Our biggest customer, the phone accessory brand, wants a pocket selfie drone for next season: a small four-rotor camera quadcopter that folds up, flown from the owner's phone, with the live picture on the screen. They're talking about 100,000 a year. You know how they work: the price is reopened every spring and only goes one way. I want to start at a factory cost of 15 dollars or less, with room to shave it later. We have our own moulding hall, tool room, board line and assembly benches. Around us are the usual people for turned and headed parts, stampings, springs, die castings, rubber, foam, printing, motors, batteries and radio boards.

Folded, it has to go into a jacket pocket: 150 x 75 x 32 mm at the very most, everything included. Ready to fly it should weigh under 100 g. It should hover for 7 minutes on a charge, and at half charge still lift 1.2 times its own weight, or people will say it's broken. It's for rooms and calm, dry days outside. The camera has to tilt by hand from level to at least 25° down and stay where it's put. The arms have to stay open in flight and shut in the pocket.

People will fly this close to their faces. If a propeller is blocked by hair or a finger, all four must stop within half a second. It will also be dropped and flown into walls, so a fall from 1 m onto a hard floor mustn't finish it; losing a propeller is fine. The owner should be able to change the battery and a propeller without tools. It ships with CE and FCC marks, and the battery has to be allowed on a plane.

---

**Four rotors in a pocket**

The 75 mm width decides most of this. Fixed rotors, two abreast, could be at most 37 mm across. Ideal hover power goes with one over the diameter, so they would need 1.8 times the power of 67 mm propellers. With 7 minutes to fly and under 100 g to do it in, the arms must carry the rotors well outside the body and fold back.

I work with 80 g. That is 0.785 N, or 0.20 N a rotor in hover and 0.30 N at full throttle. If the arms hinged up or down, this lift would work on the fold with 0.30 x 41 = 12 N mm. On vertical hinges it doesn't turn the arm at all, so the hinges stand upright at the four corners, 100 mm apart along the body and 54 mm across. The arms are 41 mm long to the rotor and open 12° beyond square. Each rotor axis then lies 34.6 mm outside the body's flat side, and a blade tip at 33.4 mm clears it by 1.2 mm.

Folded, the blades are the problem. If front and rear propellers were to lie end to end, the arms could be only 16 mm long. So the blades must overlap. I set the rear arms 2.5 mm lower than the front ones and fold them 8° further in. Their inner blades enter the body through a 71 mm long window under the roof, and the front propellers pass over them. The price is an order: rear arms in first, front arms out first. By my estimate the least gap between blades is 0.5 mm, without play. But 0.2 mm of play in a hinge 9 mm wide lets a rotor sink by 0.2 x 41 / 9 = 0.9 mm, so they can touch: the play must shrink or the arms lie further apart in height. Left free, a stowed front propeller could turn outward and make the drone wider than 75 mm. So two ribs hang from the roof in each recess, one for either blade; the rear blades pass 1 mm under the second.

Between the two side recesses remains a belly 30 mm wide. It takes the battery low down, the boards above it and the button on top.

**Turning a large propeller with a small motor**

Brushless motors would last longer, but each needs a three-phase driver. At 15 dollars, a brushed coreless motor wins, with one transistor to drive it and one to brake it. I take a bought 7 x 16 mm one: 63,000 rpm free at 3.7 V, 0.55 ohm. That gives 3.7 V / 6,600 rad/s = 0.56 mN m per ampere.

In hover I estimate 12,900 rpm and 1.4 mN m at the propeller. Driven directly, the motor would draw 2.5 A and turn 3.4 W into heat in its winding. Through 24 teeth on 9, a ratio of 2.67, it draws about 1.3 A, friction included, and loses 0.9 W there. The gears earn their cost, and the motor can lie along the arm, inside a 10 mm tube.

Full throttle is 16,000 rpm, which asks 1.4 x (16,000/12,900)² = 2.2 mN m. The motor's 1.0 mN m at 2 A gives 2.3 through the gears at 88%. The current limit of 2.8 A allows 3.3.

The crown gear lies over the pinion, teeth down. Lift and tooth force then push it the same way, up against one steel washer under the upper bush. The rotor shaft is 1 mm hardened stainless steel in two sintered bronze bushes; at this price ball bearings are out. At 3.3 mN m the shaft sees 17 MPa in torsion, so knocks on the propeller matter more than drive. The pinion is PA6 and the crown acetal, a pair that runs dry.

Grooves over the motor are open at their ends, and slots below let the air out, so the rotor's wash cools the can. An O-ring on the can keeps it from turning.

**Arms that stay where they are put**

Each arm's hollow root turns on a post of the lower shell, under an acetal disc with two screws. One acetal spring at each end of the body serves two arms. Its nibs click into notches 0.55 mm deep in the roots. I estimate that an open arm lets go at 70 N mm and a stowed one at 100. The rotor's reaction is at most 3.3 N mm in drive and, with 4 A in the shorted motor, about 4 x 0.56 x 2.67 = 6 N mm in braking, so the open arm holds over ten times that. A solid shoulder in the lower shell stops the open arm; the end wall of the recess stops the folded one.

The motor leads rise beside a flat on the post and leave through a slot in the disc, near the axis, so folding twists them but hardly pulls on them. Clips then hold them clear of the stowed blades.

**Power, picture and the blocked propeller**

The battery is a bought 500 mAh pouch cell with its protection board, 42.5 x 25 x 7.5 mm. Hover takes about 15 W, which is 4.3 A with the cell sagging to 3.5 V. Full throttle takes 7.9 A, against 12.5 A that the cell may give and 9 A for its plug. It is charged outside the drone on a USB lead, which keeps a charger off the board.

The flight board is 50 x 26 mm, with four layers for the motor current. Each motor has a 20 milliohm shunt. A motor that stays at 2.8 A for 0.3 s counts as jammed, and all four are cut and then shorted by their second transistors. For the picture I buy a finished Wi-Fi video board and a 0.3 MP camera; a radio of our own would mean more approval work.

The camera sits in a holder on two pins, with an O-ring on each for friction. Ribs stop it at level and at 30° down.

**What the moulds ask**

At 100,000 a year the plastic pieces are injection moulded. Shells, door, button, camera holder and arms are ABS, with walls around 1 mm. Arm notches and recesses run out at the top shell's rim, so only its three lamp windows need slides. The arm splits lengthwise into two halves, and the same two fit all four corners: two designs for 400,000 arms, which is where much of the saving lies. The lenses are PC. The propellers are PP, which bends where a stiffer plastic would crack; they come in two hands so that the rotors' torques cancel.

**Building and opening it**

Arms are built first: bushes, motor, shaft with crown, then two screws. Springs go onto the lower shell, arms over their posts, discs on top. Camera, lamps and boards follow from above and the leads plug in. The top shell closes with six screws from below. Propellers are then pushed on, with 0.05 mm of interference, and the battery goes in last.

The battery lies under a snap door that a fingernail opens. Its socket hangs on a 40 mm lead, so the pair comes out and is unplugged in the hand. A foam bumper takes the cell's blow when the nose hits something.

**Against the request**

- Folded size, at most 150 x 75 x 32 mm: met as drawn, not shown with guards and a larger battery bay. Length is 132 mm with the camera level, 133 with it tilted, and height 28.2 mm. Width is 68 mm over the blades' corners with the front propellers lined up along their arms, and 70 with them askew against their ribs. The ribs end 7 mm inside the rotor axis and the blade's edge lies 3 mm inside it, so at a radius of 27 mm a blade can turn in by 4 mm. The other blade then reaches 27 + 3 + 32 x 4/27 = 35 mm from the middle.
- Mass under 100 g: not shown until the guards are drawn. I work with 80 g, and the pieces may add up to 85, before guards and the larger battery; to be weighed.
- 7 minutes: missed at 85 g. 0.5 Ah / 4.3 A is 7.0 minutes, with nothing in reserve. At 85 g the power rises by (85/80)^1.5, nearly 10%, and the target is missed. At 90 g, the most that the lift at half charge allows (80 x 1.35 / 1.2), 7 minutes take 4.3 x (90/80)^1.5 x 7/60 = 0.60 Ah: the battery must hold more than that, and its bay may have to grow.
- Lift at half charge: I estimate 1.35 times the weight at 80 g against 1.2; to be tested. At 85 g it is 1.27 and at 90 g just 1.2, so guards and larger battery together may add only 5 g to 85. The present cell weighs 14.5 g and a fifth more charge adds about 3 g, which leaves 2 g for four guards and the lift no reserve: other pieces must get lighter.
- Camera tilt: 30° against 25°, met. That friction holds it is to be tested.
- Phone and live picture: the Wi-Fi board and camera are drawn; the app has still to be settled, and range and delay tested.
- Arms staying put: open, 70 against 6 N mm is enough on paper. Shut, 100 N mm gives way to 100 / 41 = 2.4 N at the rotor; whether a pocket pulls harder isn't shown. The detent torque is to be tested, also after the springs have crept.
- Blocked propeller: the power is cut after 0.3 s. The free rotors would then coast, so a second transistor on each motor shorts it as a brake, which has 0.2 s left. Whether all four stand still within 0.5 s is to be tested, with hair and with a soft finger.
- 1 m fall: to be tested. It brings 0.78 J. The open stops and the 1 mm shafts worry me most; their stresses have to be worked out first.
- Battery without tools: met. Propeller without tools: not shown. 0.05 mm on a 1 mm shaft stretches the bore by 5%, a hard grip for fingers; the force is to be tested, and the interference cut if it is too high.
- CE, FCC and air transport: to be tested. The bought radio board and cell must come with their papers. The cell's 0.5 x 3.7 = 1.9 Wh is far under the 100 Wh limit for passengers, but it needs a UN 38.3 report.
- 15 dollars, with room to shave: not costed; it takes quotes for the bought pieces and times for moulding and assembly. Brushed motors, bronze bushes, shared arm halves and charging outside serve it; guards, brakes and the larger battery add to it.

Weak spots I accept: the folding order, brushes that wear, no seals, and, if the buyer agrees, a picture of only 640 x 480. Having no propeller guards, so near to faces, is not among them: each arm must get one. It has to fold as well, since fixed rings would make the folded drone over 54 + 67 = 121 mm wide; its weight and its room in the folded size have to be worked out.

Not yet in the model that follows, and all needed before its release:

- guards, for safety
- the larger battery
- lighter pieces, for a reserve of lift
- less play in the arms' hinges, or more height between front and rear arms
- the USB lead with its charger

design.py (build123d, millimetres) builds the pieces and their assembly, and ends with product, the parts list, where each made piece names the folder of its shop programs. Its other words: bodies: what moves as one, the first standing still; joins: how the copies of a body hold; joints: a tree, each at 0 in the pose drawn; after: joints that move first; holds_by: the pair that keeps a setting, or hand, or load; stops: copies that meet at the end of a range; couples: gears, screws, belts and cables; followers: pushed along until they touch; cables: drawn only; order: each copy with the way it comes from, and how far; show: about six seconds of the product at work; limbs: a latch, tab or flap that bends as part of its piece; yearly: how many are made in a year; spec: the ratings, loads, sizes and flows of such a product; turn: leaves its place by turning; drives: what moves each axis; tools: tool points with their payload; balances: it walks, flies, swims or balances. Part 1 of 2:

FILE: design.py
"""Foldable selfie quadcopter. The nose points to -x; the arms are drawn open."""
import functools
import math

from build123d import *


# ---------------------------------------------------------------- body
WALL = 1.0
DRAFT = 0.7  # ribs, bosses and inner walls
SKIN_DRAFT = 1.0
HALF_WIDTH = 32.5
PARTING = 5.6  # where the two shells meet at nose and tail
# Side profiles of the pillow: y, half length, height of the roof
SKIN_ROWS = [(0, 64.6, 27.1), (8, 64.4, 26.9), (15, 63.7, 26.4), (21, 62.6, 25.8), (26, 61.1, 25.1), (29.5, 59.5, 24.5), (32, 57.9, 24), (34, 56.2, 23.5)]
SHOULDER = 0.25  # how much squarer the profile is at the sides than in the middle
# Each profile from the parting to the crown, as shares of half length and height
SKIN_PROFILE = [(1, 0), (0.993, 0.25), (0.972, 0.5), (0.93, 0.71), (0.877, 0.83), (0.8, 0.905), (0.68, 0.957), (0.48, 0.987), (0.25, 0.997)]
BAND_HALF, BAND_RISE, BAND_EDGE = 12.2, 1.05, 0.6
END_RISE = 0.7  # share of their height that band and panels keep at nose and tail
BAND_HOLLOW = (51, 10.3)  # half length and half width of the recess under the band
PANEL_RISE, POCKET_RISE = 0.7, 0.3
PANEL_SLOPE, PANEL_END_SLOPE = 35, 6  # its edges stand steeper where the roof falls away
PANEL, PANEL_LEVEL = [(4.6, 9), (19.4, 28), (49.6, 26.9), (52.8, 20.7), (55.4, 16), (61.5, 9)], 24.8  # in plan, at that height
POCKET, POCKET_LEVEL = [(6, 15.2), (12.6, 24), (33.6, 24), (27.3, 15.2)], 26.5
PANEL_HOLLOW = [(10.5, 12.6), (21, 26), (43.5, 25.4), (43.5, 12.6)]  # the roof is cored out under each panel
BELLY_HALF = 15
BELLY = {-1: 1.8, 1: 0}  # underside of the front and rear half
BELLY_STEP = (-2, 3.5)
FOOT, FOOT_D = (-48, 15), 2.8  # two landing pips under the higher half, so that the gyro starts level
CHIN = [(0, 5.6, 1.0), (0.1, 3.3, 0.4), (0.3, 1.6, 0.05), (0.6, 0.5, 0), (1, 0, 0)]  # share of the height, drawn in along x, along y
FLOOR = 1.1
WING = [(29, 15), (36.2, 18.2), (41, 24.5), (43, 34)]  # the floor's curved edge under each arm root
RECESS_END = 44.5
BLADE_WINDOW = (-28, 43.3, 19.8)  # in each recess wall, under the eaves, for the stowed rear blade: from x, to x, top
BLADE_STOP_Y, BLADE_STOPS = 20, [(-38, 17), (18, 19.9)]  # ribs that keep a stowed front propeller in line: their outer end, then x and lower end of each; the rear blades pass under the second
EAVE = [(48.2, 21.1), (40, 22.1), (22, 22.7), (0, 22.8)]  # lower edge of the roof over a recess
DECK = 13  # top of the battery bay
BAY = (-28.5, 37, 13.8)  # front end, rear end, half width
VENT = (-30, -2)
END_BOSS, MID_BOSS = (54, 11.5, 14.4), (-9, 8, 19.4)  # seats of the shell screws' heads
BOSSES = [(x, s * y, z) for x, y, z in ((-END_BOSS[0], *END_BOSS[1:]), MID_BOSS, END_BOSS) for s in (-1, 1)]
BOSS_D, SPIGOT_D, BOSS_TOP, SPIGOT_Z = 5.9, 3.8, 2.2, 1.2  # the last two are heights above the seat
SHELL_SCREW, SHELL_SCREW_L = 1.7, 6
SMALL_SCREW, SHORT_SCREW_L, LONG_SCREW_L = 1.4, 4, 5
PILOT = 0.8  # pilot hole of a thread-forming screw, as a share of its diameter
LEAD_D, CLIP_SLOT, CLIP_PRONG = 0.7, 1.35, 1.15  # a prong beside each boss pinches the motor and lamp leads, a pair at a time
CLIP_FLOOR = {END_BOSS: 13.6, MID_BOSS: 17.4}
CLIP_AT = BOSS_D / 2 + 0.3 + CLIP_SLOT / 2  # from the boss's axis

# ---------------------------------------------------------------- lamps, button, camera
LAMP_Z = 11.7
HEADLIGHT = (21.8, 15, 4.4)  # y of the middle, length, height
TAIL_LIGHT = (0, 14, 3.2)
LAMP_SPOTS = [(-1, -19), (-1, 19), (1, 0)]  # end of the body, y
LAMP_X, LAMP_D = 54.6, 3
BUTTON_X, BUTTON_D, BUTTON_TRAVEL = 20.8, 12, 0.35
BUTTON_SOCKET, BUTTON_PLAY = (5.6, 3), 0.15  # it sits over the switch's plunger while the roof is put on: diameter and depth
BUTTON_GAP = 0.3  # over its flange, so that no tolerance holds the switch down
STATUS_X, STATUS_PITCH, STATUS_D = 35.6, 4.5, 4.8
ROOF_SEAT = 25.6  # underside of the seats of button and status lens
CAMERA_X, CAMERA_Z, CAMERA_TILT = -60.7, 11.6, 30
HOLDER_W, HOLDER_H, HOLDER_FACE, HOLDER_BACK = 8.8, 10.2, 4.5, 3
RING_D, RING_TIP = 8.4, 6
WINDOW_HALF, WINDOW_TOP, SILL = 4.6, 17.5, 4.8
TRUNNION_D, TRUNNION_PLAY, CRADLE_Y = 2.5, 0.2, (5.05, 6.45)
O_RING_CORD = 0.8  # a ring on each trunnion, squeezed between holder and cradle, keeps the tilt
SENSOR_W, SENSOR_L, BARREL_D = 6.5, 3.6, 6.2

# ---------------------------------------------------------------- arms, along their own x from the fold axis
PIVOT_X, PIVOT_Y = 50, 27
ARM_Z = {-1: 10, 1: 7.5}  # the rear arms lie lower, so that the stowed blades cross
ARM_L, SWEEP = 41, 12
# The rear arms are stowed first and deeper; the front pods and blades then pass outside and over their blades.
TUCK = {-1: 0, 1: 8}  # a stowed arm points this far inward
FOLD = {sx: 90 + SWEEP + tuck for sx, tuck in TUCK.items()}
ROOT_R, ROOT_H = 5.4, 5.4  # radius and half height
NECK_R, NECK_END, TUBE_R, FLARE, POD_R = 5.25, 15, 5, 30, 6
STOP_WALL_Y = {sx: PIVOT_Y - ((PIVOT_X - RECESS_END) * math.sin(math.radians(tuck)) + NECK_R) / math.cos(math.radians(tuck)) + 0.08 for sx, tuck in TUCK.items()}
OPEN_STOP_Y, OPEN_STOP_DROP, OPEN_STOP_RELIEF = 28.5, 3.2, 3  # its inner end, its top under the arm's axis, and the angle between its face and the neck
ARM_SCREW_X, LUG_X, LUG_R = 11.8, 47.55, 2.15
LUG_SCREW, LUG_UNDER = 1.2, 1.6  # the screw at the tip goes in from below
GROOVES, GROOVE_X, GROOVE_PITCH, GROOVE_W, GROOVE_DEPTH = 6, 17.5, 2.65, 1.0, 0.55
GROOVE_HALF, SADDLE_HALF = 3.6, 2  # beside the saddle that bears on the motor, the grooves are open and let the rotor's wash in
JACKET_D, CAN_LAND = 7.9, (2, 2.75)  # the air's way round the can, and the lengths at its back and front on which it lies
OUTLET = (1.4, 5.6)  # the slots under the motor, where the air leaves
SLOT_W = 1.3
POD_SLOTS = [((-3.8, 3.9), (-3.8, 7)), ((-0.7, 4), (-0.7, 7)), ((2.9, 2.7), (5.1, 4.8))]  # in plan, from the rotor axis
JOURNAL_D, JOURNAL_FLAT, JOURNAL_PLAY = 6.3, 1.5, 0.2  # the flat's distance from the axis; the play holds across and along
RETAINER_R, RETAINER_T, RETAINER_Z, RETAINER_SCREW = 4.15, 1.6, 3.7, 1.6
COUNTERBORE_R, CHAMBER_R, LEAD_WAY = 4.3, {1: 4.35, -1: 3.9}, 1.9
KEY_D, KEY_AT = 1.8, 1.9  # a peg on the journal clocks the retainer

# ---------------------------------------------------------------- detent
# Each finger rocks on a peg that stands on its nib's tangent, so that turning the arm can't wedge it (friction would have to be 0.8).
# At a friction of 0.25 an open arm lets go at 70 N mm and a stowed one at 100 N mm; the acetal bears 45 MPa in passing and under 20 at rest.
CLICK = FOLD[-1]  # between the two notches; a rear arm goes on along its notch's floor
NOTCH_DEPTH, NOTCH_FLANK, NOTCH_H, NOTCH_FLOOR = 0.55, 45, 3.7, 13  # the flank's slope and the floor's length are angles
NIB_R, NIB_SEAT, NIB_PRELOAD, NIB_ANGLE = 0.5, 0.5, 0.3, CLICK / 2 - SWEEP  # its tip lies NIB_SEAT inside the root; the angle is from inboard
SPRING_T, SPRING_H, FINGER_TIP, FINGER_BEND = 1.6, 3.4, 1.1, 7
SPRING_X, SPRING_Y, SPRING_LIFT = 48.3, 18.9, 0.1  # the two pegs on which the fingers rock
PEG_D, POST_D, EYE_WALL, SPRING_CAP = 2.6, 3, 0.85, 1.2

# ---------------------------------------------------------------- drive
MOTOR_D, MOTOR_L, MOTOR_X, MOTOR_SHAFT_L = 7, 16, 33.5, 5
MOTOR_RING_X, MOTOR_RING_SQUEEZE = MOTOR_X - 1.3, 0.25  # an O-ring on the can, squeezed by the arm's halves, holds it against its torque; it seals nothing
SHAFT_D, SHAFT_ENDS, SHAFT_CHAMFER = 1.0, (-5.1, 11.4), 0.15
SEAT_D, COLLAR_D, COLLAR_L = 1.1, 1.8, 0.5  # the crown's knurled seat, and the collar that it is pressed against
GEAR_PRESS, KNURL_RISE, KNURL_RIBS = 0.02, 0.035, 8  # both gears sit on knurls
PROP_PRESS = 0.05  # on a plain end, which has to pass the upper bush; pulled off by hand
MODULE, PINION_TEETH, CROWN_TEETH, SHIFT, BACKLASH = 0.3, 9, 24, 0.3, 0.14
PRESSURE = math.radians(20)
PINION_X, PINION_L = 35.5, 3.8
PINION_BORE = MOTOR_X + MOTOR_SHAFT_L - PINION_X  # it stops on the shaft's end
# The crown lies over the pinion, so that lift and tooth force both hold it against its washer. At rest it sinks 0.1 further into mesh, within the backlash.
CROWN_RADII, CROWN_TIP, CROWN_ROOT, CROWN_BACK, CROWN_HUB = (3.45, 3.8, 4.15), 1.25, 1.9, 2.8, (-2.8, 3.09)
SEAT_END = CROWN_HUB[1] - 0.3
BUSH_D, BUSH_L, BUSH_Z = 2.5, 1.5, (-4.9, 3.3)
WASHER_T = 0.2

# ---------------------------------------------------------------- propeller
HUB_D, STEM_D, STEM_FOOT, HUB_TOP = 3.4, 2.5, 6.35, 12.2
# share of the chord from the trailing edge, thickness; it thins to its edge only over the last tenth, so that the mould fills
BLADE_SECTION = [(0, 0.3), (0.1, 0.74), (0.28, 0.88), (0.5, 0.88), (0.72, 0.86), (0.92, 0.7), (1, 0.35)]
BLADE_ROOT_T = 1.3
# radius, trailing edge (across, height), leading edge (across, height), camber; the tips rise a little, so that stowed blades pass over each other
BLADE = [(0, -2.6, 10.1, 2.6, 10.1, 0), (3, -2.8, 9.3, 2.8, 10.5, 0.3), (7.8, -7, 6.6, 2.9, 10.7, 0.75), (32.4, -3.6, 8.8, 3.1, 11, 0.45), (33.3, -2.8, 9.1, 2.3, 10.8, 0.25)]
BLADE_ANGLE = {(-1, -1): -42, (-1, 1): 46, (1, -1): 40, (1, 1): -36}
STOW_ANGLE = {-1: 0, 1: 16}  # how far a stowed propeller's inner blade points inward; the front pod nudges it there

# ---------------------------------------------------------------- electrics
CELL, CELL_BOARD, CELL_Z = (42.5, 25, 7.5), 2.5, 3.1  # a 752540 pouch with its protection board
BUMPER, CELL_PAD = (7, 24, 3), (30, 11, 2)  # foam before and over the cell; the pad is squeezed by 30% and leaves room to swell
CELL_X = BAY[0] + BUMPER[2] + CELL[0] / 2
BOARD_ENDS, BOARD_HALF, BOARD_Z, BOARD_T = (-5, 45), 13, 16, 0.8
BOARD_OUTLINE = [(x, -BOARD_HALF) for x in BOARD_ENDS] + [(x, BOARD_HALF) for x in BOARD_ENDS[::-1]]
BOARD_TOP = BOARD_Z + BOARD_T
BOARD_HOLES, BOARD_HOLE_D = [(x, s * y) for x, y in ((-2, 10.2), (42, 5)) for s in (-1, 1)], 1.6
MOTOR_SOCKETS = {(sx, sy): (x, sy * y) for sx, x, y in ((-1, 5, 9.8), (1, 38.5, 9.8)) for sy in (-1, 1)}
LAMP_SOCKETS = [(2.6, -4.2), (2.6, 4.2), (42.2, 0)]
WIFI_SOCKET, BAROMETER = (-2.2, 0), (29.5, -3.6)
# The cell's socket hangs on a 40 mm lead: it comes out of the bay with the cell, and is unplugged in the hand.
CELL_PADS, CELL_PAD_PITCH, CELL_LEAD_D, CELL_SOCKET = (21.8, -9.2), 2.5, 1.3, (29, 5.75)
# length, width and height of a socket, and its poles and their pitch
EZMATE, PICO2, PICO4, BT2 = (4.2, 4.5, 1.45, 2, 1.2), (4.25, 3.2, 4.2, 2, 1.25), (6.75, 3.2, 4.2, 4, 1.25), (6, 4, 6.5, 2, 2)
SOCKET_WALL, SOCKET_FLOOR, PLUG_PRESS = 0.45, 1.2, 0.03
EZMATE_FLOOR, EZMATE_LEAD_Z = 0.3, 0.9
PLUG_GRIP, CELL_GRIP = 1.1, 5  # how far a plug stands out of its socket; the cell's is pulled by the user's fingers
WIFI, WIFI_X, TAPE = (35, 21), -30.5, (12, 18, 1)
RIBBON_CORES, RIBBON_PITCH = 6, 0.5
SWITCH_H, PLUNGER_D = 9.5, 3.5
FOAM = (5, 5, 3)
BAROMETER_H = 0.95
DOOR_GAP, DOOR_TABS, TAB_W, LATCH_W = 0.2, (-8, 8), 4, 10
LATCH_TOP, LATCH_T, LATCH_GAP, LATCH_CATCH, NAIL_NOTCH = 10.6, 1.25, 2.1, 0.8, (1.5, 6)
LATCH_ROOT = BAY[1] - DOOR_GAP - LATCH_GAP - 2 * LATCH_T - 0.3

CORNERS = [(sx, sy) for sx in (-1, 1) for sy in (-1, 1)]
ON = (Align.CENTER, Align.CENTER, Align.MIN)


# ================================================================ shared features
def tan(degrees):
    return math.tan(math.radians(degrees))


def polar(r, degrees):
    return r * math.cos(math.radians(degrees)), r * math.sin(math.radians(degrees))


def outline(points):
    return Wire.make_polygon(points, close=True)


def drawn_in(points, by, z):
    """A polygon at height z, its sides moved inward."""
    ring = [Vector(x, y, z) for x, y in points]
    turn = math.copysign(1, sum(a.cross(b).Z for a, b in zip(ring, ring[1:] + ring[:1])))
    inward = [Vector(0, 0, turn).cross(b - a).normalized() for a, b in zip(ring, ring[1:] + ring[:1])]
    return outline([p + (m + n) * (by / (1 + m.dot(n))) for p, m, n in zip(ring, inward[-1:] + inward, inward)])


def prism(points, z0, z1, draft=DRAFT, level=None):
    """A polygon drawn at z0, or at level, whose sides lean in by the draft on their way from z0 to z1."""
    lean, level = math.copysign(1, z1 - z0) * tan(draft), z0 if level is None else level
    return Solid.make_loft([drawn_in(points, (z - level) * lean, z) for z in (z0, z1)], ruled=True)


def block(x0, x1, y0, y1, z0, z1, draft=DRAFT):
    return prism([(x0, y0), (x1, y0), (x1, y1), (x0, y1)], z0, z1, draft)


def peg(x, y, z0, z1, d, draft=DRAFT):
    """A round boss or core pin of diameter d at z0, which narrows by the draft toward z1."""
    plane, height = Plane((x, y, z0), x_dir=(1, 0, 0), z_dir=(0, 0, z1 - z0)), abs(z1 - z0)
    return Solid.make_cone(d / 2, d / 2 - height * tan(draft), height, plane) if draft else Solid.make_cylinder(d / 2, height, plane)


def pin(x, y, z0, z1, d):
    """An upright locating pin with a lead-in."""
    return Pos(x, y) * turned([(0, z0), (d / 2, z0), (d / 2 - (z1 - z0) * tan(0.55), z1 - 0.3), (d / 2 - 0.3, z1), (0, z1)])


def rod(start, way, d, length):
    return Solid.make_cylinder(d / 2, length, Plane(start, z_dir=way))


def across(points, y0, y1):
    """A side profile (x, z), carried from y0 to y1."""
    return Solid.extrude(Face(outline([(x, y0, z) for x, z in points])), (0, y1 - y0, 0))


def turned(points):
    """A profile (radius, z), turned about z."""
    return Solid.revolve(Face(outline([(r, 0, z) for r, z in points])), 360, Axis.Z)


def pilot(x, y, z0, z1, screw):
    """The pilot hole of a thread-forming screw, with its lead-in."""
    r, way = round(PILOT * screw, 1) / 2, math.copysign(1, z1 - z0)
    return Pos(x, y) * turned([(0, z0), (r + 0.2, z0), (r, z0 + 0.2 * way), (r - abs(z1 - z0) * tan(0.55), z1), (0, z1)])


def quarter(points, sx, sy):
    return [(sx * x, sy * y) for x, y in points]


def heading(sx, sy):
    return sy * (90 - sx * SWEEP)


def arm_place(sx, sy):
    return Location((sx * PIVOT_X, sy * PIVOT_Y, ARM_Z[sx]), (0, 0, heading(sx, sy)))


def journal_place(sx, sy):
    """Its x runs through the two screws of the retainer; its flat looks along y, midway between the open and the stowed arm."""
    return arm_place(sx, sy) * Rot(0, 0, sx * sy * FOLD[sx] / 2 - 90)


def spring_place(sx):
    return Location((sx * SPRING_X, 0, seat(sx) + SPRING_LIFT), (0, 0, 90 - 90 * sx))


def seat(sx):
    return ARM_Z[sx] - ROOT_H


# ================================================================ the body's skin
def skin_rows(rise):
    """The rows of both sides, moved out by rise."""
    rows = [(-y, a, h) for y, a, h in SKIN_ROWS[:0:-1]] + SKIN_ROWS
    near = zip(rows[:1] + rows, rows, rows[1:] + rows[-1:])
    moves = {1: rise * END_RISE if rise > 0 else rise, 2: rise}
    return [(r[0], *(r[i] + move * math.hypot(1, (q[i] - p[i]) / (q[0] - p[0])) for i, move in moves.items())) for p, r, q in near]


@functools.cache
def skin(rise):
    """The pillow above the parting, grown by rise; it runs on past the flat sides."""
    shares = [(-u, v) for u, v in SKIN_PROFILE] + [(0, 1)] + SKIN_PROFILE[::-1]
    run = [0]
    for (u0, v0), (u1, v1) in zip(shares, shares[1:]):
        run.append(run[-1] + math.hypot((u1 - u0) * SKIN_ROWS[0][1], (v1 - v0) * (SKIN_ROWS[0][2] - PARTING)))
    sections = []
    for y, a, h in skin_rows(rise):
        square = 1 - SHOULDER * (y / HALF_WIDTH) ** 2
        points = [Vector(u * a, y, PARTING + v ** square * (h - PARTING)) for u, v in shares]
        lean = tan(SKIN_DRAFT + 0.3)
        roof = Edge.make_spline(points, [(lean, 0, 1), (lean, 0, -1)], parameters=run, scale=False)
        sections.append(Wire([roof, Edge.make_line(points[-1], points[0])]))
    return Solid.make_loft(sections)


def strip(half, draft=SKIN_DRAFT):
    """All that lies within half of the centre line."""
    return prism([(-80, -half), (80, -half), (80, half), (-80, half)], PARTING - 1, 35, draft, PARTING)


def pillow(rise, half, edge):
    """The skin between two flat sides, with its two long edges rounded."""
    with BuildPart() as shape:
        add(skin(rise) & strip(half))
        fillet(shape.edges().sort_by(SortBy.LENGTH)[-2:], edge)
    return shape.part


def panel(sx, sy):
    """A raised panel with sloping edges, and the shallow pocket in it."""
    plan = quarter(PANEL, sx, sy)
    raised = skin(PANEL_RISE) & (prism(plan, 16, 28.5, PANEL_SLOPE, PANEL_LEVEL) & prism(plan, 15, 29, PANEL_END_SLOPE, PANEL_LEVEL + 5))
    return raised - (prism(quarter(POCKET, sx, sy), 29, 24, PANEL_SLOPE, POCKET_LEVEL) - skin(POCKET_RISE))


def end_curve(sx, inset, half, z):
    """The plan of nose or tail at height z, from -half to half."""
    curve = Edge.make_spline([(sx * a, y, z) for y, a, h in skin_rows(-inset)], parameters=[y for y, a, h in skin_rows(0)])
    return curve.trim(*(curve.intersect(Plane.XZ.offset(y))[0] for y in (half, -half)))


def end_plan(sx, inset, half, z, root=WING[0][0] - 1):
    """The plan of one end of the body, closed by a line across at root."""
    curve = end_curve(sx, inset, half, z)
    a, b = curve @ 0, curve @ 1
    corners = [b, Vector(sx * root, b.Y, z), Vector(sx * root, a.Y, z), a]
    return Wire([curve, *(Edge.make_line(p, q) for p, q in zip(corners, corners[1:]))])


@functools.cache
def pan(sx, inset=0.0, rise=0.0):
    """One end of the underside, from the belly up to the parting; inset gives the room in it."""
    low, more = BELLY[sx] + inset * FLOOR / WALL, 1 - 0.12 * inset
    plans = [end_plan(sx, dx * more + inset - rise * share, HALF_WIDTH - dy - inset, low + share * (PARTING - low)) for share, dx, dy in CHIN]
    return Solid.make_loft(plans)


def wing_cut(sx, sy, grow=0.0):
    """What the recess takes out of the floor at one corner."""
    curve = Edge.make_spline([(sx * (x + grow * (y > BELLY_HALF)), sy * (y - grow * (x < 40)), -1) for x, y in WING], [(sx, 0, 0), (sx * 0.1, sy, 0)])
    a, b = curve @ 0, curve @ 1
    corners = [b, Vector(0, b.Y, -1), Vector(0, a.Y, -1), a]
    return Solid.extrude(Face(Wire([curve, *(Edge.make_line(p, q) for p, q in zip(corners, corners[1:]))])), (0, 0, 10))


def arm_notch(sx, sy, inner=24):
    """The plan of the opening for an arm; its slanted side lies along the open arm."""
    edge = lambda y: PIVOT_X + (NECK_R + (y - PIVOT_Y) * math.sin(math.radians(SWEEP))) / math.cos(math.radians(SWEEP))
    return quarter([(20, inner), (edge(inner), inner), (edge(45), 45), (20, 45)], sx, sy)


def side_openings():
    """What the top shell lacks along its sides: four arm notches, and two recesses under the eaves."""
    cuts = [prism(arm_notch(sx, sy), ARM_Z[sx] - 6, ARM_Z[sx] + ROOT_H + 0.2, 0.6).moved(Pos(sx * 0.08, 0)) for sx, sy in CORNERS]
    for sy in (-1, 1):
        eave = Edge.make_spline([(x, sy * 30, z) for x, z in [(-x, z) for x, z in EAVE[:-1]] + EAVE[::-1]])
        corners = [eave @ 1, Vector(EAVE[0][0] + 0.3, sy * 30, 4), Vector(-EAVE[0][0] - 0.3, sy * 30, 4), eave @ 0]
        cuts.append(Solid.extrude(Face(Wire([eave, *(Edge.make_line(p, q) for p, q in zip(corners, corners[1:]))])), (0, sy * 15, 0)))
    return cuts


def band_hollow(rise, more=0.0):
    x, y = BAND_HOLLOW
    return skin(rise) & block(-x - more, x + more, -y - more, y + more, 18, 30, 0)


def camera_window():
    return block(-75, CAMERA_X - 0.3, -WINDOW_HALF - 0.15, WINDOW_HALF + 0.15, 4, WINDOW_TOP)


def trunnion_bore():
    return rod((CAMERA_X, -7.5, CAMERA_Z), (0, 1, 0), TRUNNION_D + TRUNNION_PLAY, 15)


def oblong(sx, y, length, height, inner=56.7, outer=80):
    """A lamp's oblong, carried along x through nose or tail."""
    with BuildPart() as shape:
        with BuildSketch(Plane.YZ.offset(sx * inner)):
            with Locations((y, LAMP_Z)):
                SlotOverall(length, height)
        extrude(amount=sx * (outer - inner))
    return shape.part


def lamp_windows():
    y, length, height = HEADLIGHT
    return [oblong(-1, -y, length, height, 56), oblong(-1, y, length, height, 56), oblong(1, *TAIL_LIGHT, 60)]


def status_pair(d, z0, z1):
    a, b = (peg(0, s * STATUS_PITCH / 2, z0, z1, d, 0) for s in (-1, 1))
    return a + b


def recess_wall(sy, outer, inner, z0, z1, thick):
    """The wall of a recess with its two returns, which are the closed stops."""
    half = lambda sx: quarter([(RECESS_END, outer), (RECESS_END, STOP_WALL_Y[sx]), (RECESS_END + thick, STOP_WALL_Y[sx]), (RECESS_END + thick, inner)], sx, sy)
    return prism(half(1) + half(-1)[::-1], z0, z1, 0.6)


# ================================================================ shells
def make_top_shell():
    window = block(*BLADE_WINDOW[:2], -20, 20, DECK - 1, BLADE_WINDOW[2])
    inside = [recess_wall(sy, BELLY_HALF + 0.05, BELLY_HALF - 1.25, 28, DECK, 1.3) - window for sy in (-1, 1)]
    for sx, sy in CORNERS:  # a hood over each retainer, with a wide gap for the motor leads
        x, y, foot = sx * PIVOT_X, sy * PIVOT_Y, ARM_Z[sx] + ROOT_H + 0.2
        inside.append(peg(x, y, 24, foot, 10.3) - peg(x, y, foot, 24, 8.1) - block(x - 2.9, x + 2.9, y - sy * 7, y, foot - 1, 25))
    inside += [peg(x, y, 28, z + SPIGOT_Z, SPIGOT_D + 0.2, 0.6) for x, y, z in BOSSES if abs(x) > BAND_HOLLOW[0]]
    inside += [block(-66, CAMERA_X + 2.6, s * (CRADLE_Y[0] - 0.15), s * (CRADLE_Y[1] + 0.05), 25, CAMERA_Z) for s in (-1, 1)]
    inside += [block(x - 0.5, x + 0.5, s * (BELLY_HALF - 0.6), s * BLADE_STOP_Y, 28, z) for x, z in BLADE_STOPS for s in (-1, 1)]
    under_band = [peg(x, y, 28, z + SPIGOT_Z, SPIGOT_D + 0.1, 0.6) for x, y, z in BOSSES if abs(x) < BAND_HOLLOW[0]]
    under_band += [peg(BUTTON_X, 0, 29, ROOF_SEAT, BUTTON_D + 3, 0), block(STATUS_X - 3.6, STATUS_X + 3.6, -6, 6, 29, ROOF_SEAT, 0)]
    with BuildPart() as shell:
        add(pillow(0, HALF_WIDTH, WALL))
        add(pillow(BAND_RISE, BAND_HALF, BAND_EDGE))
        add([panel(sx, sy) for sx, sy in CORNERS])
        add(skin(-WALL) & strip(HALF_WIDTH - WALL), mode=Mode.SUBTRACT)
        add(band_hollow(0), mode=Mode.SUBTRACT)
        add([skin(POCKET_RISE - WALL) & prism(quarter(PANEL_HOLLOW, sx, sy), 20, 30, 0) for sx, sy in CORNERS], mode=Mode.SUBTRACT)
        add(side_openings(), mode=Mode.SUBTRACT)
        add(camera_window(), mode=Mode.SUBTRACT)
        add(lamp_windows(), mode=Mode.SUBTRACT)
        add([feature & skin(-WALL / 2) for feature in inside] + [feature & skin(BAND_RISE / 2) for feature in under_band])
        add([pilot(x, y, z + SPIGOT_Z, z + SHELL_SCREW_L + 1.1, SHELL_SCREW) for x, y, z in BOSSES], mode=Mode.SUBTRACT)
        add(trunnion_bore(), mode=Mode.SUBTRACT)
        add([peg(BUTTON_X, 0, 24, 30, BUTTON_D + 0.4, 0), peg(BUTTON_X, 0, ROOF_SEAT, ROOF_SEAT + 0.5, BUTTON_D + 1.1, 45)], mode=Mode.SUBTRACT)
        add(Pos(STATUS_X, 0) * status_pair(STATUS_D + 0.2, 24, 30), mode=Mode.SUBTRACT)
    return shell.part


def belly_profile(x0, x1, lift=0.0):
    """The underside from x0 to x1, lifted."""
    return [(x0, BELLY[-1] + lift), (BELLY_STEP[0] + 0.16 * lift, BELLY[-1] + lift), (BELLY_STEP[1] + 0.16 * lift, BELLY[1] + lift), (x1, BELLY[1] + lift)]


def bay_room():
    """The battery bay, open to the belly, with the ribs that place the cell."""
    x0, x1, half = BAY
    room = block(x0, x1, -half, half, -0.5, DECK - WALL, 0.6)
    end = CELL_X + CELL[0] / 2 + 0.5  # the stops bear on the protection board, and the leads pass between them
    stops = [block(end, end + 1.15, s * 5.5, s * BELLY_HALF, DECK, 4, 0.6) for s in (-1, 1)]
    # the guides end just above the door, so that a push on it doesn't reach the cell
    guides = [block(x - 0.6, x + 0.6, s * (CELL[1] / 2 + 0.3), s * BELLY_HALF, DECK, BELLY[1] + FLOOR + DOOR_GAP, 0.6) for x in (5, 13, 27) for s in (-1, 1)]
    return room.cut(*stops, *guides)


def lead_hatch():
    """The cell's socket passes down through the deck; two slots then pinch its leads, so that no pull reaches the board."""
    x, y = CELL_PADS
    slots = [block(x + s * CELL_PAD_PITCH / 2 - CELL_LEAD_D / 2 + 0.03, x + s * CELL_PAD_PITCH / 2 + CELL_LEAD_D / 2 - 0.03, y - 0.8, y + 4, DECK - 2, DECK + 1, 0) for s in (-1, 1)]
    return block(x - BT2[0] / 2 - 0.4, x + BT2[0] / 2 + 0.4, y + 3, y + 4 + BT2[1], DECK - 2, DECK + 1, 0) + slots


def catch_slots():
    """Gaps in the bay's end walls, where the door's tabs and latch lie on the floor."""
    tabs = [block(BAY[0] - 2, BAY[0] + 0.6, y - TAB_W / 2 - 0.4, y + TAB_W / 2 + 0.4, DECK + 1, BELLY[-1] + FLOOR) for y in DOOR_TABS]
    return tabs + [block(BAY[1] - 0.6, BAY[1] + 2, -LATCH_W / 2 - 0.5, LATCH_W / 2 + 0.5, DECK + 1, BELLY[1] + FLOOR)]


def vent_slots():
    return [block(*VENT, s * (BAY[2] - 0.6), s * (BELLY_HALF + 2), DECK + 1, PARTING) for s in (-1, 1)]


def screw_wells():
    """The wells under the shell screws' heads."""
    return [peg(x, y, z, -1 if abs(x) > BAY[1] else DECK - WALL - 0.5, SPIGOT_D - 0.2, -0.6) for x, y, z in BOSSES]


def journal_cores(more=0.0):
    """Each journal is cored from below: wide in its foot, narrow behind its flat."""
    return [journal_place(sx, sy) * core for sx, sy in CORNERS
            for core in (peg(0, 0, -1 - ARM_Z[sx], 0.5 - ROOT_H + more, 3.8 + 2 * more), peg(0, -0.6, -ROOT_H, more - 1.4, 2.2 + 2 * more))]


def journal(sx):
    """Round at its foot; higher up a flat leaves a way for the motor leads."""
    floor = BELLY[sx] + FLOOR - 0.2 - ARM_Z[sx]
    with BuildPart() as post:
        add(peg(0, 0, floor, -ROOT_H, 2 * ROOT_R - 1.2, 0))
        add(peg(0, 0, -ROOT_H, -ROOT_H + 1.6, JOURNAL_D + 0.16, 0))
        add(peg(0, 0, -ROOT_H + 1.6, RETAINER_Z, JOURNAL_D + 0.16, 0.6) & block(-5, 5, -5, JOURNAL_FLAT + 0.1, -ROOT_H, RETAINER_Z, 0.6))
        chamfer(post.faces().sort_by(Axis.Z)[-1].edges(), 0.3)
        add(pin(0, -KEY_AT, RETAINER_Z - 0.4, RETAINER_Z + RETAINER_T - 0.2, KEY_D))
        add([pilot(s * RETAINER_SCREW, 0, RETAINER_Z, RETAINER_Z + RETAINER_T - LONG_SCREW_L - 0.6, SMALL_SCREW) for s in (-1, 1)], mode=Mode.SUBTRACT)
    return post.part


def spring_seat(sx):
    """Two pegs, each braced by a cross on which the detent spring lies, and its screw post."""
    floor, top = BELLY[sx] + FLOOR - 0.2 - seat(sx) - SPRING_LIFT, SPRING_H - SPRING_CAP
    with BuildPart() as seats:
        for y in (-SPRING_Y, SPRING_Y):
            add([pin(0, y, floor, SPRING_H, PEG_D), block(-2.1, 2.1, y - 0.5, y + 0.5, floor, 0), block(-0.5, 0.5, y - 2.1, y + 2.1, floor, 0)])
        add(pin(0, 0, floor, top, POST_D))
        add(pilot(0, 0, top, SPRING_H - SHORT_SCREW_L - 0.6, SMALL_SCREW), mode=Mode.SUBTRACT)
    return seats.part


def lead_clip(boss, foot):
    """A fin along x from a boss at the origin, with a slot that is open upward."""
    floor, top, near, far = CLIP_FLOOR[boss], CLIP_FLOOR[boss] + 3.4, CLIP_AT - CLIP_SLOT / 2, CLIP_AT + CLIP_SLOT / 2
    slot = across([(near, floor), (far, floor), (far + 0.03, top - 0.5), (far + 0.3, top), (near - 0.3, top), (near - 0.03, top - 0.5)], -2, 2)
    return block(BOSS_D / 2 - 0.6, far + CLIP_PRONG, -0.5, 0.5, top, foot, -0.6) - slot


def open_stop(sx, sy):
    """The pan's corner stays solid here: a shoulder that the open arm's neck meets low down, and a web that ties it to the journal's seat."""
    slant, outside = math.radians(SWEEP - OPEN_STOP_RELIEF), HALF_WIDTH + 2
    face = [(PIVOT_X + (ROOT_R + 0.02 + (y - PIVOT_Y) * math.sin(slant)) / math.cos(slant), y) for y in (outside, OPEN_STOP_Y)]
    shoulder = prism(quarter([*face, (70, OPEN_STOP_Y), (70, outside)], sx, sy), ARM_Z[sx] - OPEN_STOP_DROP, -1, -0.6)
    return shoulder + block(sx * PIVOT_X, sx * 70, sy * PIVOT_Y, sy * outside, seat(sx), -1, -0.6)


def lower_end(sx):
    """The pan under nose or tail, with its two wings, the arms' open stops and the lip that locates the top shell."""
    stops = [open_stop(sx, sy) for sy in (-1, 1)]
    under_roof = Solid.make_loft([end_plan(sx, WALL + d, HALF_WIDTH - WALL - d, z) for d, z in ((0.15, PARTING), (0.35, PARTING + 2.4))], ruled=True)
    room = pan(sx, WALL).cut(*(wing_cut(sx, sy, WALL) for sy in (-1, 1)), *stops)
    inner = Solid.make_loft([end_plan(sx, WALL + d, 31, z, 20) for d, z in ((1.25, BELLY[sx] - 1), (1.13, PARTING + 2))], ruled=True)
    lip = Solid.make_loft([end_plan(sx, WALL + d, 30, z) for d, z in ((0.15, PARTING), (0.25, PARTING + 1.2))], ruled=True)
    lip = (pan(sx, WALL / 2) + lip) - inner
    with BuildPart() as end:
        add(pan(sx))
        add(pan(sx, 0, BAND_RISE) & block(sx * 56, sx * 70, -BAND_HALF, BAND_HALF, PARTING + 1, BELLY[sx] + 0.5))
        add([wing_cut(sx, sy) for sy in (-1, 1)], mode=Mode.SUBTRACT)
        add(room, mode=Mode.SUBTRACT)
        add([prism(arm_notch(sx, sy, BELLY_HALF - 2), seat(sx), 10, 0).moved(Pos(sx * 0.1, 0)) & block(sx * 20, sx * 70, sy * 10, sy * 45, 0, 10, 0) - block(sx * 52, sx * 70, 0, sy * 24, 0, 10, 0) - stops for sy in (-1, 1)], mode=Mode.SUBTRACT)
        if ARM_Z[sx] - OPEN_STOP_DROP > PARTING:  # the front stops rise into the top shell
            add([stop & under_roof for stop in stops])
        add([lip & block(sx * 50, sx * 70, sy * 8, sy * 25, 0, 10) for sy in (-1, 1)])
    return end.part


def tilt_stop(y):
    """A rib under the camera: its flat top is the level stop, its ramp the tilted one."""
    top, knee = CAMERA_Z - HOLDER_H / 2 + 0.02, CAMERA_X + HOLDER_H / 2 * tan(CAMERA_TILT / 2)
    profile = [(knee - 2.3, 0), (knee - 2.3, top - 2.3 * tan(CAMERA_TILT)), (knee, top), (knee + 2, top), (knee + 2, 0)]
    return across(profile, y - 1, y + 1) & block(knee - 2.25, knee + 1.9, y - 0.6, y + 0.6, 0, 8, 0.6)


def make_lower_shell():
    x0, x1, half = BAY
    root = WING[0][0] - 1
    under = across([(-70, -2), (-70, BELLY[-1] + 0.5), (-root, BELLY[-1] + 0.5), *belly_profile(-root, root), (root, BELLY[1] + 0.5), (70, BELLY[1] + 0.5), (70, -2)], -40, 40)
    walls = [recess_wall(sy, BELLY_HALF, BELLY_HALF - 1.25, 0, DECK, 1.25) - under for sy in (-1, 1)]
    with BuildPart() as shell:
        add(across(belly_profile(-root, root) + belly_profile(-root, root, FLOOR)[::-1], -half - 0.5, half + 0.5))
        add([lower_end(sx) for sx in (-1, 1)])
        add(walls)
        add(block(x0 - 1.05, x1 + 1.05, -half - 0.5, half + 0.5, 0, DECK, 0.6) - under)
        add([journal_place(sx, sy) * journal(sx) for sx, sy in CORNERS])
        add([spring_place(sx) * spring_seat(sx) for sx in (-1, 1)])
        add([peg(FOOT[0], s * FOOT[1], BELLY[-1] + 0.3, BELLY[1], FOOT_D, 12) for s in (-1, 1)])
        # screw bosses with their lead clips, board posts, lamp cradles and the rest of the Wi-Fi board
        add([peg(x, y, z + BOSS_TOP, 0 if abs(x) > x1 else DECK - 0.5, BOSS_D, -0.6) - under for x, y, z in BOSSES])
        add([Pos(sx * END_BOSS[0], sy * END_BOSS[1]) * Rot(0, 0, 90 + 90 * sx) * lead_clip(END_BOSS, BELLY[sx] + 0.5) for sx, sy in CORNERS])
        add([Pos(MID_BOSS[0], sy * MID_BOSS[1]) * Rot(0, 0, -90 * sy) * lead_clip(MID_BOSS, DECK - 0.5) for sy in (-1, 1)])
        add([peg(x, y, BOARD_Z, 0.5 if x > x1 else DECK - 0.5, 3.1, -0.6) for x, y in BOARD_HOLES])
        add([block(x - 0.5, x + 0.5, y, math.copysign(BELLY_HALF - 0.7, y), 0.5, DECK - 1, 0.6) for x, y in BOARD_HOLES if x > x1])
        add(block(BUTTON_X - 5.2, BUTTON_X - 4.05, -11, 11, DECK - 0.5, BOARD_Z, 0.6))  # bears the board beside the switch
        add([block(sx * (LAMP_X + 1), sx * (LAMP_X + 2.3), y - 2.6, y + 2.6, BELLY[sx] + 0.7, LAMP_Z, 0.6) - rod((sx * 50, y, LAMP_Z), (sx, 0, 0), LAMP_D + 0.06, 10) for sx, y in LAMP_SPOTS])
        add(block(WIFI_X - 14.6, WIFI_X - 13.3, -8, 8, BELLY[-1] + 0.5, DECK + TAPE[2], 0.6))
        # the camera's cradle, stops and sill
        cradle = [block(CAMERA_X - 2.1, CAMERA_X + 2.5, s * CRADLE_Y[0], s * CRADLE_Y[1], CAMERA_Z, 0, -0.6) for s in (-1, 1)]
        cradle += [tilt_stop(y) for y in (-3, 3)]
        add([rib & (pan(-1, WALL / 2) + block(-80, 80, -40, 40, PARTING, 20, 0)) for rib in cradle])
        add(trunnion_bore(), mode=Mode.SUBTRACT)
        add(block(-70, CAMERA_X, -WINDOW_HALF, WINDOW_HALF, SILL, 8, 0), mode=Mode.SUBTRACT)
        # openings
        add([bay_room(), *catch_slots(), *vent_slots(), *screw_wells(), *journal_cores()], mode=Mode.SUBTRACT)
        add(lead_hatch(), mode=Mode.SUBTRACT)
        add(block(x1 - 0.5, x1 + NAIL_NOTCH[0], -NAIL_NOTCH[1] / 2, NAIL_NOTCH[1] / 2, -1, FLOOR + 0.5), mode=Mode.SUBTRACT)  # a fingernail reaches the latch here
        socket_r = SPIGOT_D / 2 + 0.08
        spigot_socket = turned([(0, -1), (0.95, -1), (0.95, SPIGOT_Z), (socket_r, SPIGOT_Z), (socket_r, BOSS_TOP - 0.3), (socket_r + 0.3, BOSS_TOP), (0, BOSS_TOP)])
        add([Pos(*boss) * spigot_socket for boss in BOSSES], mode=Mode.SUBTRACT)
        add([pilot(x, y, BOARD_Z, BOARD_TOP - SHORT_SCREW_L - 0.6, SMALL_SCREW) for x, y in BOARD_HOLES], mode=Mode.SUBTRACT)
    return shell.part


def make_battery_door():
    x0, x1, half = BAY[0] + DOOR_GAP, BAY[1] - DOOR_GAP, BAY[2] - DOOR_GAP
    front, rear, bed = BELLY[-1] + FLOOR, BELLY[1] + FLOOR, CELL_Z
    # a hairpin spring; its barb lies on the floor behind the bay and its tip is pushed forward by a fingernail
    root, top, barb, t = LATCH_ROOT, LATCH_TOP, BAY[1] + LATCH_CATCH, LATCH_T
    latch = [(root, 0), (root + 0.2, top - 0.8), (root + 0.9, top), (x1 - 1.2, top), (x1 - 0.5, top - 0.8), (x1 - 0.2, 3.6), (barb, rear + 0.4), (barb, rear + 0.05), (x1, rear + 0.05), (x1, 0),
             (x1 - t - 0.15, 0), (x1 - t - 0.5, top - t - 0.4), (x1 - t - 0.9, top - t), (root + t + 0.6, top - t), (root + t + 0.2, top - t - 0.4), (root + t, 0)]
    with BuildPart() as door:
        add(across(belly_profile(x0, x1) + belly_profile(x0, x1, FLOOR)[::-1], -half, half))
        add(block(root + t / 2, x1 + 1, -LATCH_W / 2 - 1, LATCH_W / 2 + 1, -1, 3, 0), mode=Mode.SUBTRACT)
        add(across(latch, -LATCH_W, LATCH_W) & block(x1 - 6, x1 + 2, -LATCH_W / 2, LATCH_W / 2, 0, top + 1))
        for y in DOOR_TABS:
            add(across([(x0, front - 0.5), (x0, front + 0.05), (x0 - 1.3, front + 0.05), (x0 - 1.6, front + 0.25), (x0 - 1.6, front + 1.2), (x0 + 1.2, front + 1.2), (x0 + 1.2, front - 0.5)], y - TAB_W / 2, y + TAB_W / 2))
        for y in (-10, -3.5, 3.5, 10):  # four rails carry the cell level over the step
            add(across(belly_profile(x0 + 3, CELL_X + CELL[0] / 2, 0.5) + [(CELL_X + CELL[0] / 2, bed), (x0 + 3, bed)], y - 0.5, y + 0.5))
    return door.part


def make_button():
    top, foot = SKIN_ROWS[0][2] + BAND_RISE - 0.1, BOARD_TOP + SWITCH_H
    r, flange = BUTTON_D / 2, ROOF_SEAT - BUTTON_GAP
    outer, bore, mouth = BUTTON_SOCKET[0] / 2, (PLUNGER_D + BUTTON_PLAY) / 2, foot - BUTTON_SOCKET[1]
    with BuildPart() as button:
        with BuildSketch(Plane.XZ):
            with BuildLine():
                dome = TangentArc((0, top), (r - 0.3, top - 0.15), tangent=(1, 0))
                Polyline(dome @ 1, (r, top - 0.45), (r, flange), (r + 1, flange), (r + 1, flange - WALL), (r - WALL, flange - WALL), (r - WALL - 0.05, top - 1.2),
                         (outer + 0.04, top - 1.2), (outer, mouth), (bore + 0.3, mouth), (bore, mouth + 0.3), (bore, foot), (0, foot), (0, top))
            make_face()
        revolve(axis=Axis.Z)
    return button.part


def make_status_lens():
    top = SKIN_ROWS[0][2] + BAND_RISE - 0.4 - ROOF_SEAT
    with BuildPart() as lens:
        with BuildSketch():
            RectangleRounded(STATUS_D + 2, STATUS_D + STATUS_PITCH + 2, 1)
        extrude(amount=-WALL)
        add(status_pair(STATUS_D, 0, top))
        add([peg(0, s * STATUS_PITCH / 2, -WALL, top - 1.2, STATUS_D - 2.2) for s in (-1, 1)], mode=Mode.SUBTRACT)
    return lens.part


def lamp_lens(sx, y, length, height):
    """An oblong that stands a little proud of the skin, on a flange that lies against the wall's inside."""
    proud = 0.25 + (BAND_RISE if abs(y) < BAND_HALF else 0)
    with BuildPart() as lens:
        add(oblong(sx, y, length - 0.2, height - 0.2) & skin(proud))
        add(oblong(sx, y, length + 1.6, height + 2) & skin(-WALL - 0.03))
        add(skin(-2 * WALL - 0.1), mode=Mode.SUBTRACT)
    return lens.part


def make_right_headlight_lens():
    return lamp_lens(-1, *HEADLIGHT)


def make_left_headlight_lens():
    with BuildPart() as lens:
        add(mirror(make_right_headlight_lens(), Plane.XZ, mode=Mode.PRIVATE))
    return lens.part


def make_tail_lens():
    return lamp_lens(1, *TAIL_LIGHT)


# ================================================================ camera; it looks along its own z, and tilts about its own y
def make_camera_holder():
    h, w = HOLDER_H / 2, HOLDER_W / 2
    pocket = SENSOR_W / 2 + 0.1
    with BuildPart() as holder:
        with BuildSketch(Plane.XZ):
            with BuildLine():
                face = ThreePointArc((-h + 0.05, HOLDER_FACE - 1), (0, HOLDER_FACE), (h - 0.05, HOLDER_FACE - 1))
                Polyline(face @ 1, (h, 0), (h - 0.04, -HOLDER_BACK), (-h + 0.04, -HOLDER_BACK), (-h, 0), face @ 0)
            make_face()
        extrude(amount=w, both=True)
        add(block(-6, 6, -w, w, 0, 5, 0.6) + block(-6, 6, -w, w, 0, -5, 0.6), mode=Mode.INTERSECT)
        add(peg(0, 0, HOLDER_FACE - 1.5, RING_TIP, RING_D, 0))
        add(rod((0, -CRADLE_Y[1] - 0.3, 0), (0, 1, 0), TRUNNION_D, 2 * CRADLE_Y[1] + 0.6))
        add(block(-pocket, pocket, -pocket, pocket, SENSOR_L - 1.6, -HOLDER_BACK, -0.6), mode=Mode.SUBTRACT)
        add(peg(0, 0, RING_TIP, 1, BARREL_D + 0.28, 0.6), mode=Mode.SUBTRACT)
    return holder.part


def make_camera_cap():
    plug = SENSOR_W / 2 + 0.08
    with BuildPart() as cap:
        with Locations((0, 0, -HOLDER_BACK - WALL)):
            Box(HOLDER_W, HOLDER_W - 0.2, WALL, align=ON)
        add(block(-plug, plug, -plug, plug, -HOLDER_BACK, -1.6, 0.6))
        chamfer(cap.faces().sort_by(Axis.Z)[-1].edges(), 0.3)
        add(block(1.8, 6, -2.3, 2.3, -5, 0, 0), mode=Mode.SUBTRACT)  # way for the ribbon
    return cap.part


def o_ring(bore):
    with BuildPart() as seal:
        Torus((bore + O_RING_CORD) / 2, O_RING_CORD / 2)
    return seal.part


def make_camera_module():
    with BuildPart() as module:
        with Locations((0, 0, -1.6)):
            Box(SENSOR_W, SENSOR_W, SENSOR_L, align=ON)
            Cylinder(BARREL_D / 2, RING_TIP + 1.6, align=ON)
        add(turned([(0, RING_TIP - 0.6), (1.7, RING_TIP - 0.6), (2.5, RING_TIP), (0, RING_TIP)]), mode=Mode.SUBTRACT)
    return module.part


def make_camera_glass():
    with BuildPart() as glass:
        with BuildSketch(Plane.XZ):
            with BuildLine():
                dome = TangentArc((0, RING_TIP - 0.1), (1.7, RING_TIP - 0.6), tangent=(1, 0))
                Polyline(dome @ 1, (0, RING_TIP - 0.6), dome @ 0)
            make_face()
        revolve(axis=Axis.Z)
    return glass.part


# ================================================================ arms
def round_body(tube, pod, start, end=None):
    """The tube that flares into the pod, from start on."""
    with BuildPart() as shape:
        with BuildSketch():
            with BuildLine():
                flare = Spline((end or FLARE, tube), (ARM_L - 1.5, pod), tangents=((1, 0), (1, 0)))
                Line(flare @ 1, (ARM_L, pod))
                ball = RadiusArc((ARM_L, pod), (ARM_L + pod, 0), pod)
                Polyline(ball @ 1, (start, 0), (start, tube), flare @ 0)
            make_face()
        revolve(axis=Axis.X)
    return shape.part

def neck(side):
    """Nearly square where it leaves the root, round where it meets the tube."""
    sections = []
    for x, corner in ((0, 0.93), (4, 0.91), (8, 0.84), (12, 0.77), (NECK_END, 0.74)):
        r, lean = NECK_R, tan(1.5)
        points = [(x, r, 0), (x, r * corner, side * r * corner), (x, 0, side * r), (x, -r * corner, side * r * corner), (x, -r, 0)]
        ways = [Vector(0, -lean, side) * r * 0.8, Vector(0, -1, side) * r * (1.27 - corner), Vector(0, -r * 0.8, 0), Vector(0, -1, -side) * r * (1.27 - corner), Vector(0, -lean, -side) * r * 0.8]
        arch = Edge.make_spline(points, ways, parameters=[0, 1, 2, 3, 4], scale=False)
        sections.append(Wire([arch, Edge.make_line(points[-1], points[0])]))
    return Solid.make_loft(sections)


def pod_slots(side, start=2.0):
    """Six slots, drawn out along z."""
    with BuildPart() as slots:
        with BuildSketch(Plane.XY.offset(side * start)):
            for (x0, y0), (x1, y1) in POD_SLOTS:
                for s in (-1, 1):
                    SlotCenterPoint((ARM_L + (x0 + x1) / 2, s * (y0 + y1) / 2), (ARM_L + x1, s * y1), SLOT_W)
        extrude(amount=side * 6)
    return slots.part


def arm_half(side):
    """What both halves share: root, neck, motor seat, pod and bush seat."""
    half = block(-10, 60, -10, 10, 0, side * 10, 0)
    chamber = ROOT_H - 1.1 if side < 0 else RETAINER_Z - 1.3
    mouth = BUSH_Z[1] if side > 0 else BUSH_Z[0] + BUSH_L
    pod = round_body(MOTOR_D / 2 + 0.4, POD_R - WALL, MOTOR_X + 1.2, MOTOR_X + 1.4) - peg(ARM_L, 0, side * 7, mouth, BUSH_D + 1.9, 0)
    pod &= block(0, ARM_L + 4.45, -10, 10, 0, side * 8)  # the wall behind the lug
    floor, r = mouth + side * BUSH_L, BUSH_D / 2 - 0.02
    with BuildPart() as arm:
        add(peg(0, 0, 0, side * ROOT_H, 2 * ROOT_R))
        add(neck(side))
        add(round_body(TUBE_R, POD_R, NECK_END) & half)
        add(peg(0, 0, 0, side * chamber, 2 * CHAMBER_R[side]), mode=Mode.SUBTRACT)
        add(rod((5.5, 0, 0), (1, 0, 0), 8.2, NECK_END - 5.5), mode=Mode.SUBTRACT)
        add(rod((2, 0, 0), (1, 0, 0), 4.6, MOTOR_X - MOTOR_L), mode=Mode.SUBTRACT)
        add(rod((MOTOR_X - MOTOR_L - 0.15, 0, 0), (1, 0, 0), MOTOR_D + 0.04, MOTOR_L + 0.25), mode=Mode.SUBTRACT)  # seat of a 7 x 16 can
        add(rod((MOTOR_RING_X - 0.5, 0, 0), (1, 0, 0), MOTOR_D + 2 * O_RING_CORD * (1 - MOTOR_RING_SQUEEZE), 1), mode=Mode.SUBTRACT)  # groove of a 7 x 0.8 O-ring
        add(rod((MOTOR_X - 1, 0, 0), (1, 0, 0), 3.8, 3), mode=Mode.SUBTRACT)
        add(pod, mode=Mode.SUBTRACT)
        add(Pos(ARM_L, 0) * turned([(0, mouth), (r + 0.3, mouth), (r, mouth + side * 0.3), (r, floor), (0.9, floor), (0.9, side * 7), (0, side * 7)]), mode=Mode.SUBTRACT)
        add(pod_slots(side), mode=Mode.SUBTRACT)
    return arm.part


def groove_places():
    return [GROOVE_X + k * GROOVE_PITCH for k in range(GROOVES)]


def grooves():
    """Six grooves across the top of the tube."""
    rings = [rod((x - GROOVE_W / 2, 0, 0), (1, 0, 0), 2 * TUBE_R + 2, GROOVE_W) for x in groove_places()]
    core = rod((NECK_END, 0, 0), (1, 0, 0), 2 * (TUBE_R - GROOVE_DEPTH), 20)
    return [(ring - core) & block(0, 40, -GROOVE_HALF, GROOVE_HALF, 2.9, 8, 0) for ring in rings]


def motor_vents(side):
    """The open ends of the grooves above the motor, or the outlets below it."""
    if side > 0:
        return [block(x - GROOVE_W / 2, x + GROOVE_W / 2, s * SADDLE_HALF, s * GROOVE_HALF, 1.2, 8, 0) for x in groove_places() for s in (-1, 1)]
    return [block(x - OUTLET[0] / 2, x + OUTLET[0] / 2, -OUTLET[1] / 2, OUTLET[1] / 2, -2, -8, 0) for x in groove_places()[1:-1]]


def jacket():
    back, front = CAN_LAND
    return rod((MOTOR_X - MOTOR_L + back, 0, 0), (1, 0, 0), JACKET_D, MOTOR_L - back - front)


def notch(s):
    """A detent notch in the root's foot: a flank at the end nearer the arm's back, and a floor."""
    flank, floor = math.radians(NOTCH_FLANK), ROOT_R - NOTCH_DEPTH
    touch = (ROOT_R - NIB_SEAT + NIB_R * (1 - math.cos(flank)), -NIB_R * math.sin(flank))  # where the seated nib bears
    outer, inner = ((r, touch[1] - (r - touch[0]) / math.tan(flank)) for r in (ROOT_R + 0.3, floor))
    with BuildPart() as cut:
        with BuildSketch(Plane.XY.offset(-ROOT_H)):
            with BuildLine():
                arc = RadiusArc(inner, polar(floor, NOTCH_FLOOR), -floor)
                Polyline(arc @ 1, polar(ROOT_R + 0.5, NOTCH_FLOOR + 6), outer, arc @ 0)
            make_face()
        extrude(amount=NOTCH_H)
    return Rot(0, 0, s * (180 + CLICK / 2)) * (cut.part if s > 0 else cut.part.mirror(Plane.XZ))


def lug(side, height, r):
    with BuildPart() as ear:
        with BuildSketch():
            with Locations((LUG_X, 0)):
                Circle(r)
        extrude(amount=side * height, taper=DRAFT)
        fillet(ear.edges().group_by(Axis.Z)[-(side > 0)], 0.5 if side > 0 else 0.3)
    return ear.part


def make_upper_arm():
    bore, ledge = JOURNAL_D + JOURNAL_PLAY, RETAINER_Z - JOURNAL_PLAY
    with BuildPart() as arm:
        add(arm_half(1))
        add(peg(ARM_SCREW_X, 0, 5, 0, 4.9) & rod((0, 0, 0), (1, 0, 0), 9.3, NECK_END))
        add(lug(1, 3.4, LUG_R - 0.4))
        add(jacket() - block(0, 40, -SADDLE_HALF, SADDLE_HALF, 2, 8, 0), mode=Mode.SUBTRACT)
        add(grooves(), mode=Mode.SUBTRACT)
        add(motor_vents(1), mode=Mode.SUBTRACT)
        add(turned([(0, 0), (bore / 2 + 0.3, 0), (bore / 2 + 0.3, RETAINER_Z - 1.3), (bore / 2, RETAINER_Z - 1), (bore / 2, ledge), (COUNTERBORE_R, ledge), (COUNTERBORE_R, ROOT_H - 0.4), (COUNTERBORE_R + 0.3, ROOT_H), (0, ROOT_H)]), mode=Mode.SUBTRACT)
        add(Pos(ARM_SCREW_X, 0) * turned([(0, 0), (1.6, 0), (1.45, 0.2), (1.45, 0.5), (0.8, 0.5), (0.8, 1.5), (1.45, 1.5), (1.5, 6), (0, 6)]), mode=Mode.SUBTRACT)
        add(pilot(LUG_X, 0, 0, SHORT_SCREW_L - LUG_UNDER + 0.5, LUG_SCREW), mode=Mode.SUBTRACT)
    return arm.part


def make_lower_arm():
    r = (JOURNAL_D + 0.16 + JOURNAL_PLAY) / 2
    with BuildPart() as arm:
        add(arm_half(-1))
        add(peg(ARM_SCREW_X, 0, -4.5, 0, 3.4))
        add(peg(ARM_SCREW_X, 0, 0, 0.5, 2.8, 0))  # spigot that locates the upper half
        add(lug(-1, LUG_UNDER + 1.1, LUG_R))
        add(jacket(), mode=Mode.SUBTRACT)
        add(motor_vents(-1), mode=Mode.SUBTRACT)
        add([notch(s) for s in (-1, 1)], mode=Mode.SUBTRACT)  # open and stowed
        add(turned([(0, 0), (r, 0), (r, -ROOT_H + 0.3), (r + 0.3, -ROOT_H), (0, -ROOT_H)]), mode=Mode.SUBTRACT)
        add(pilot(ARM_SCREW_X, 0, 0.5, 1.5 - LONG_SCREW_L - 0.6, SMALL_SCREW), mode=Mode.SUBTRACT)
        add([peg(LUG_X, 0, 1, -3, LUG_SCREW + 0.1, 0), peg(LUG_X, 0, -LUG_UNDER, -6, 2 * LUG_SCREW, 0)], mode=Mode.SUBTRACT)
    return arm.part


def make_retainer():
    """A disc that fits either way round and either face up: one slot takes the journal's key, the other the leads."""
    with BuildPart() as disc:
        with BuildSketch():
            Circle(RETAINER_R)
            with GridLocations(0, 2 * (KEY_AT + RETAINER_R / 2), 1, 2):
                SlotCenterToCenter(RETAINER_R, LEAD_WAY, rotation=90, mode=Mode.SUBTRACT)
            with GridLocations(2 * RETAINER_SCREW, 0, 2, 1):
                Circle(SMALL_SCREW / 2 + 0.05, mode=Mode.SUBTRACT)
        extrude(amount=RETAINER_T)
    return disc.part
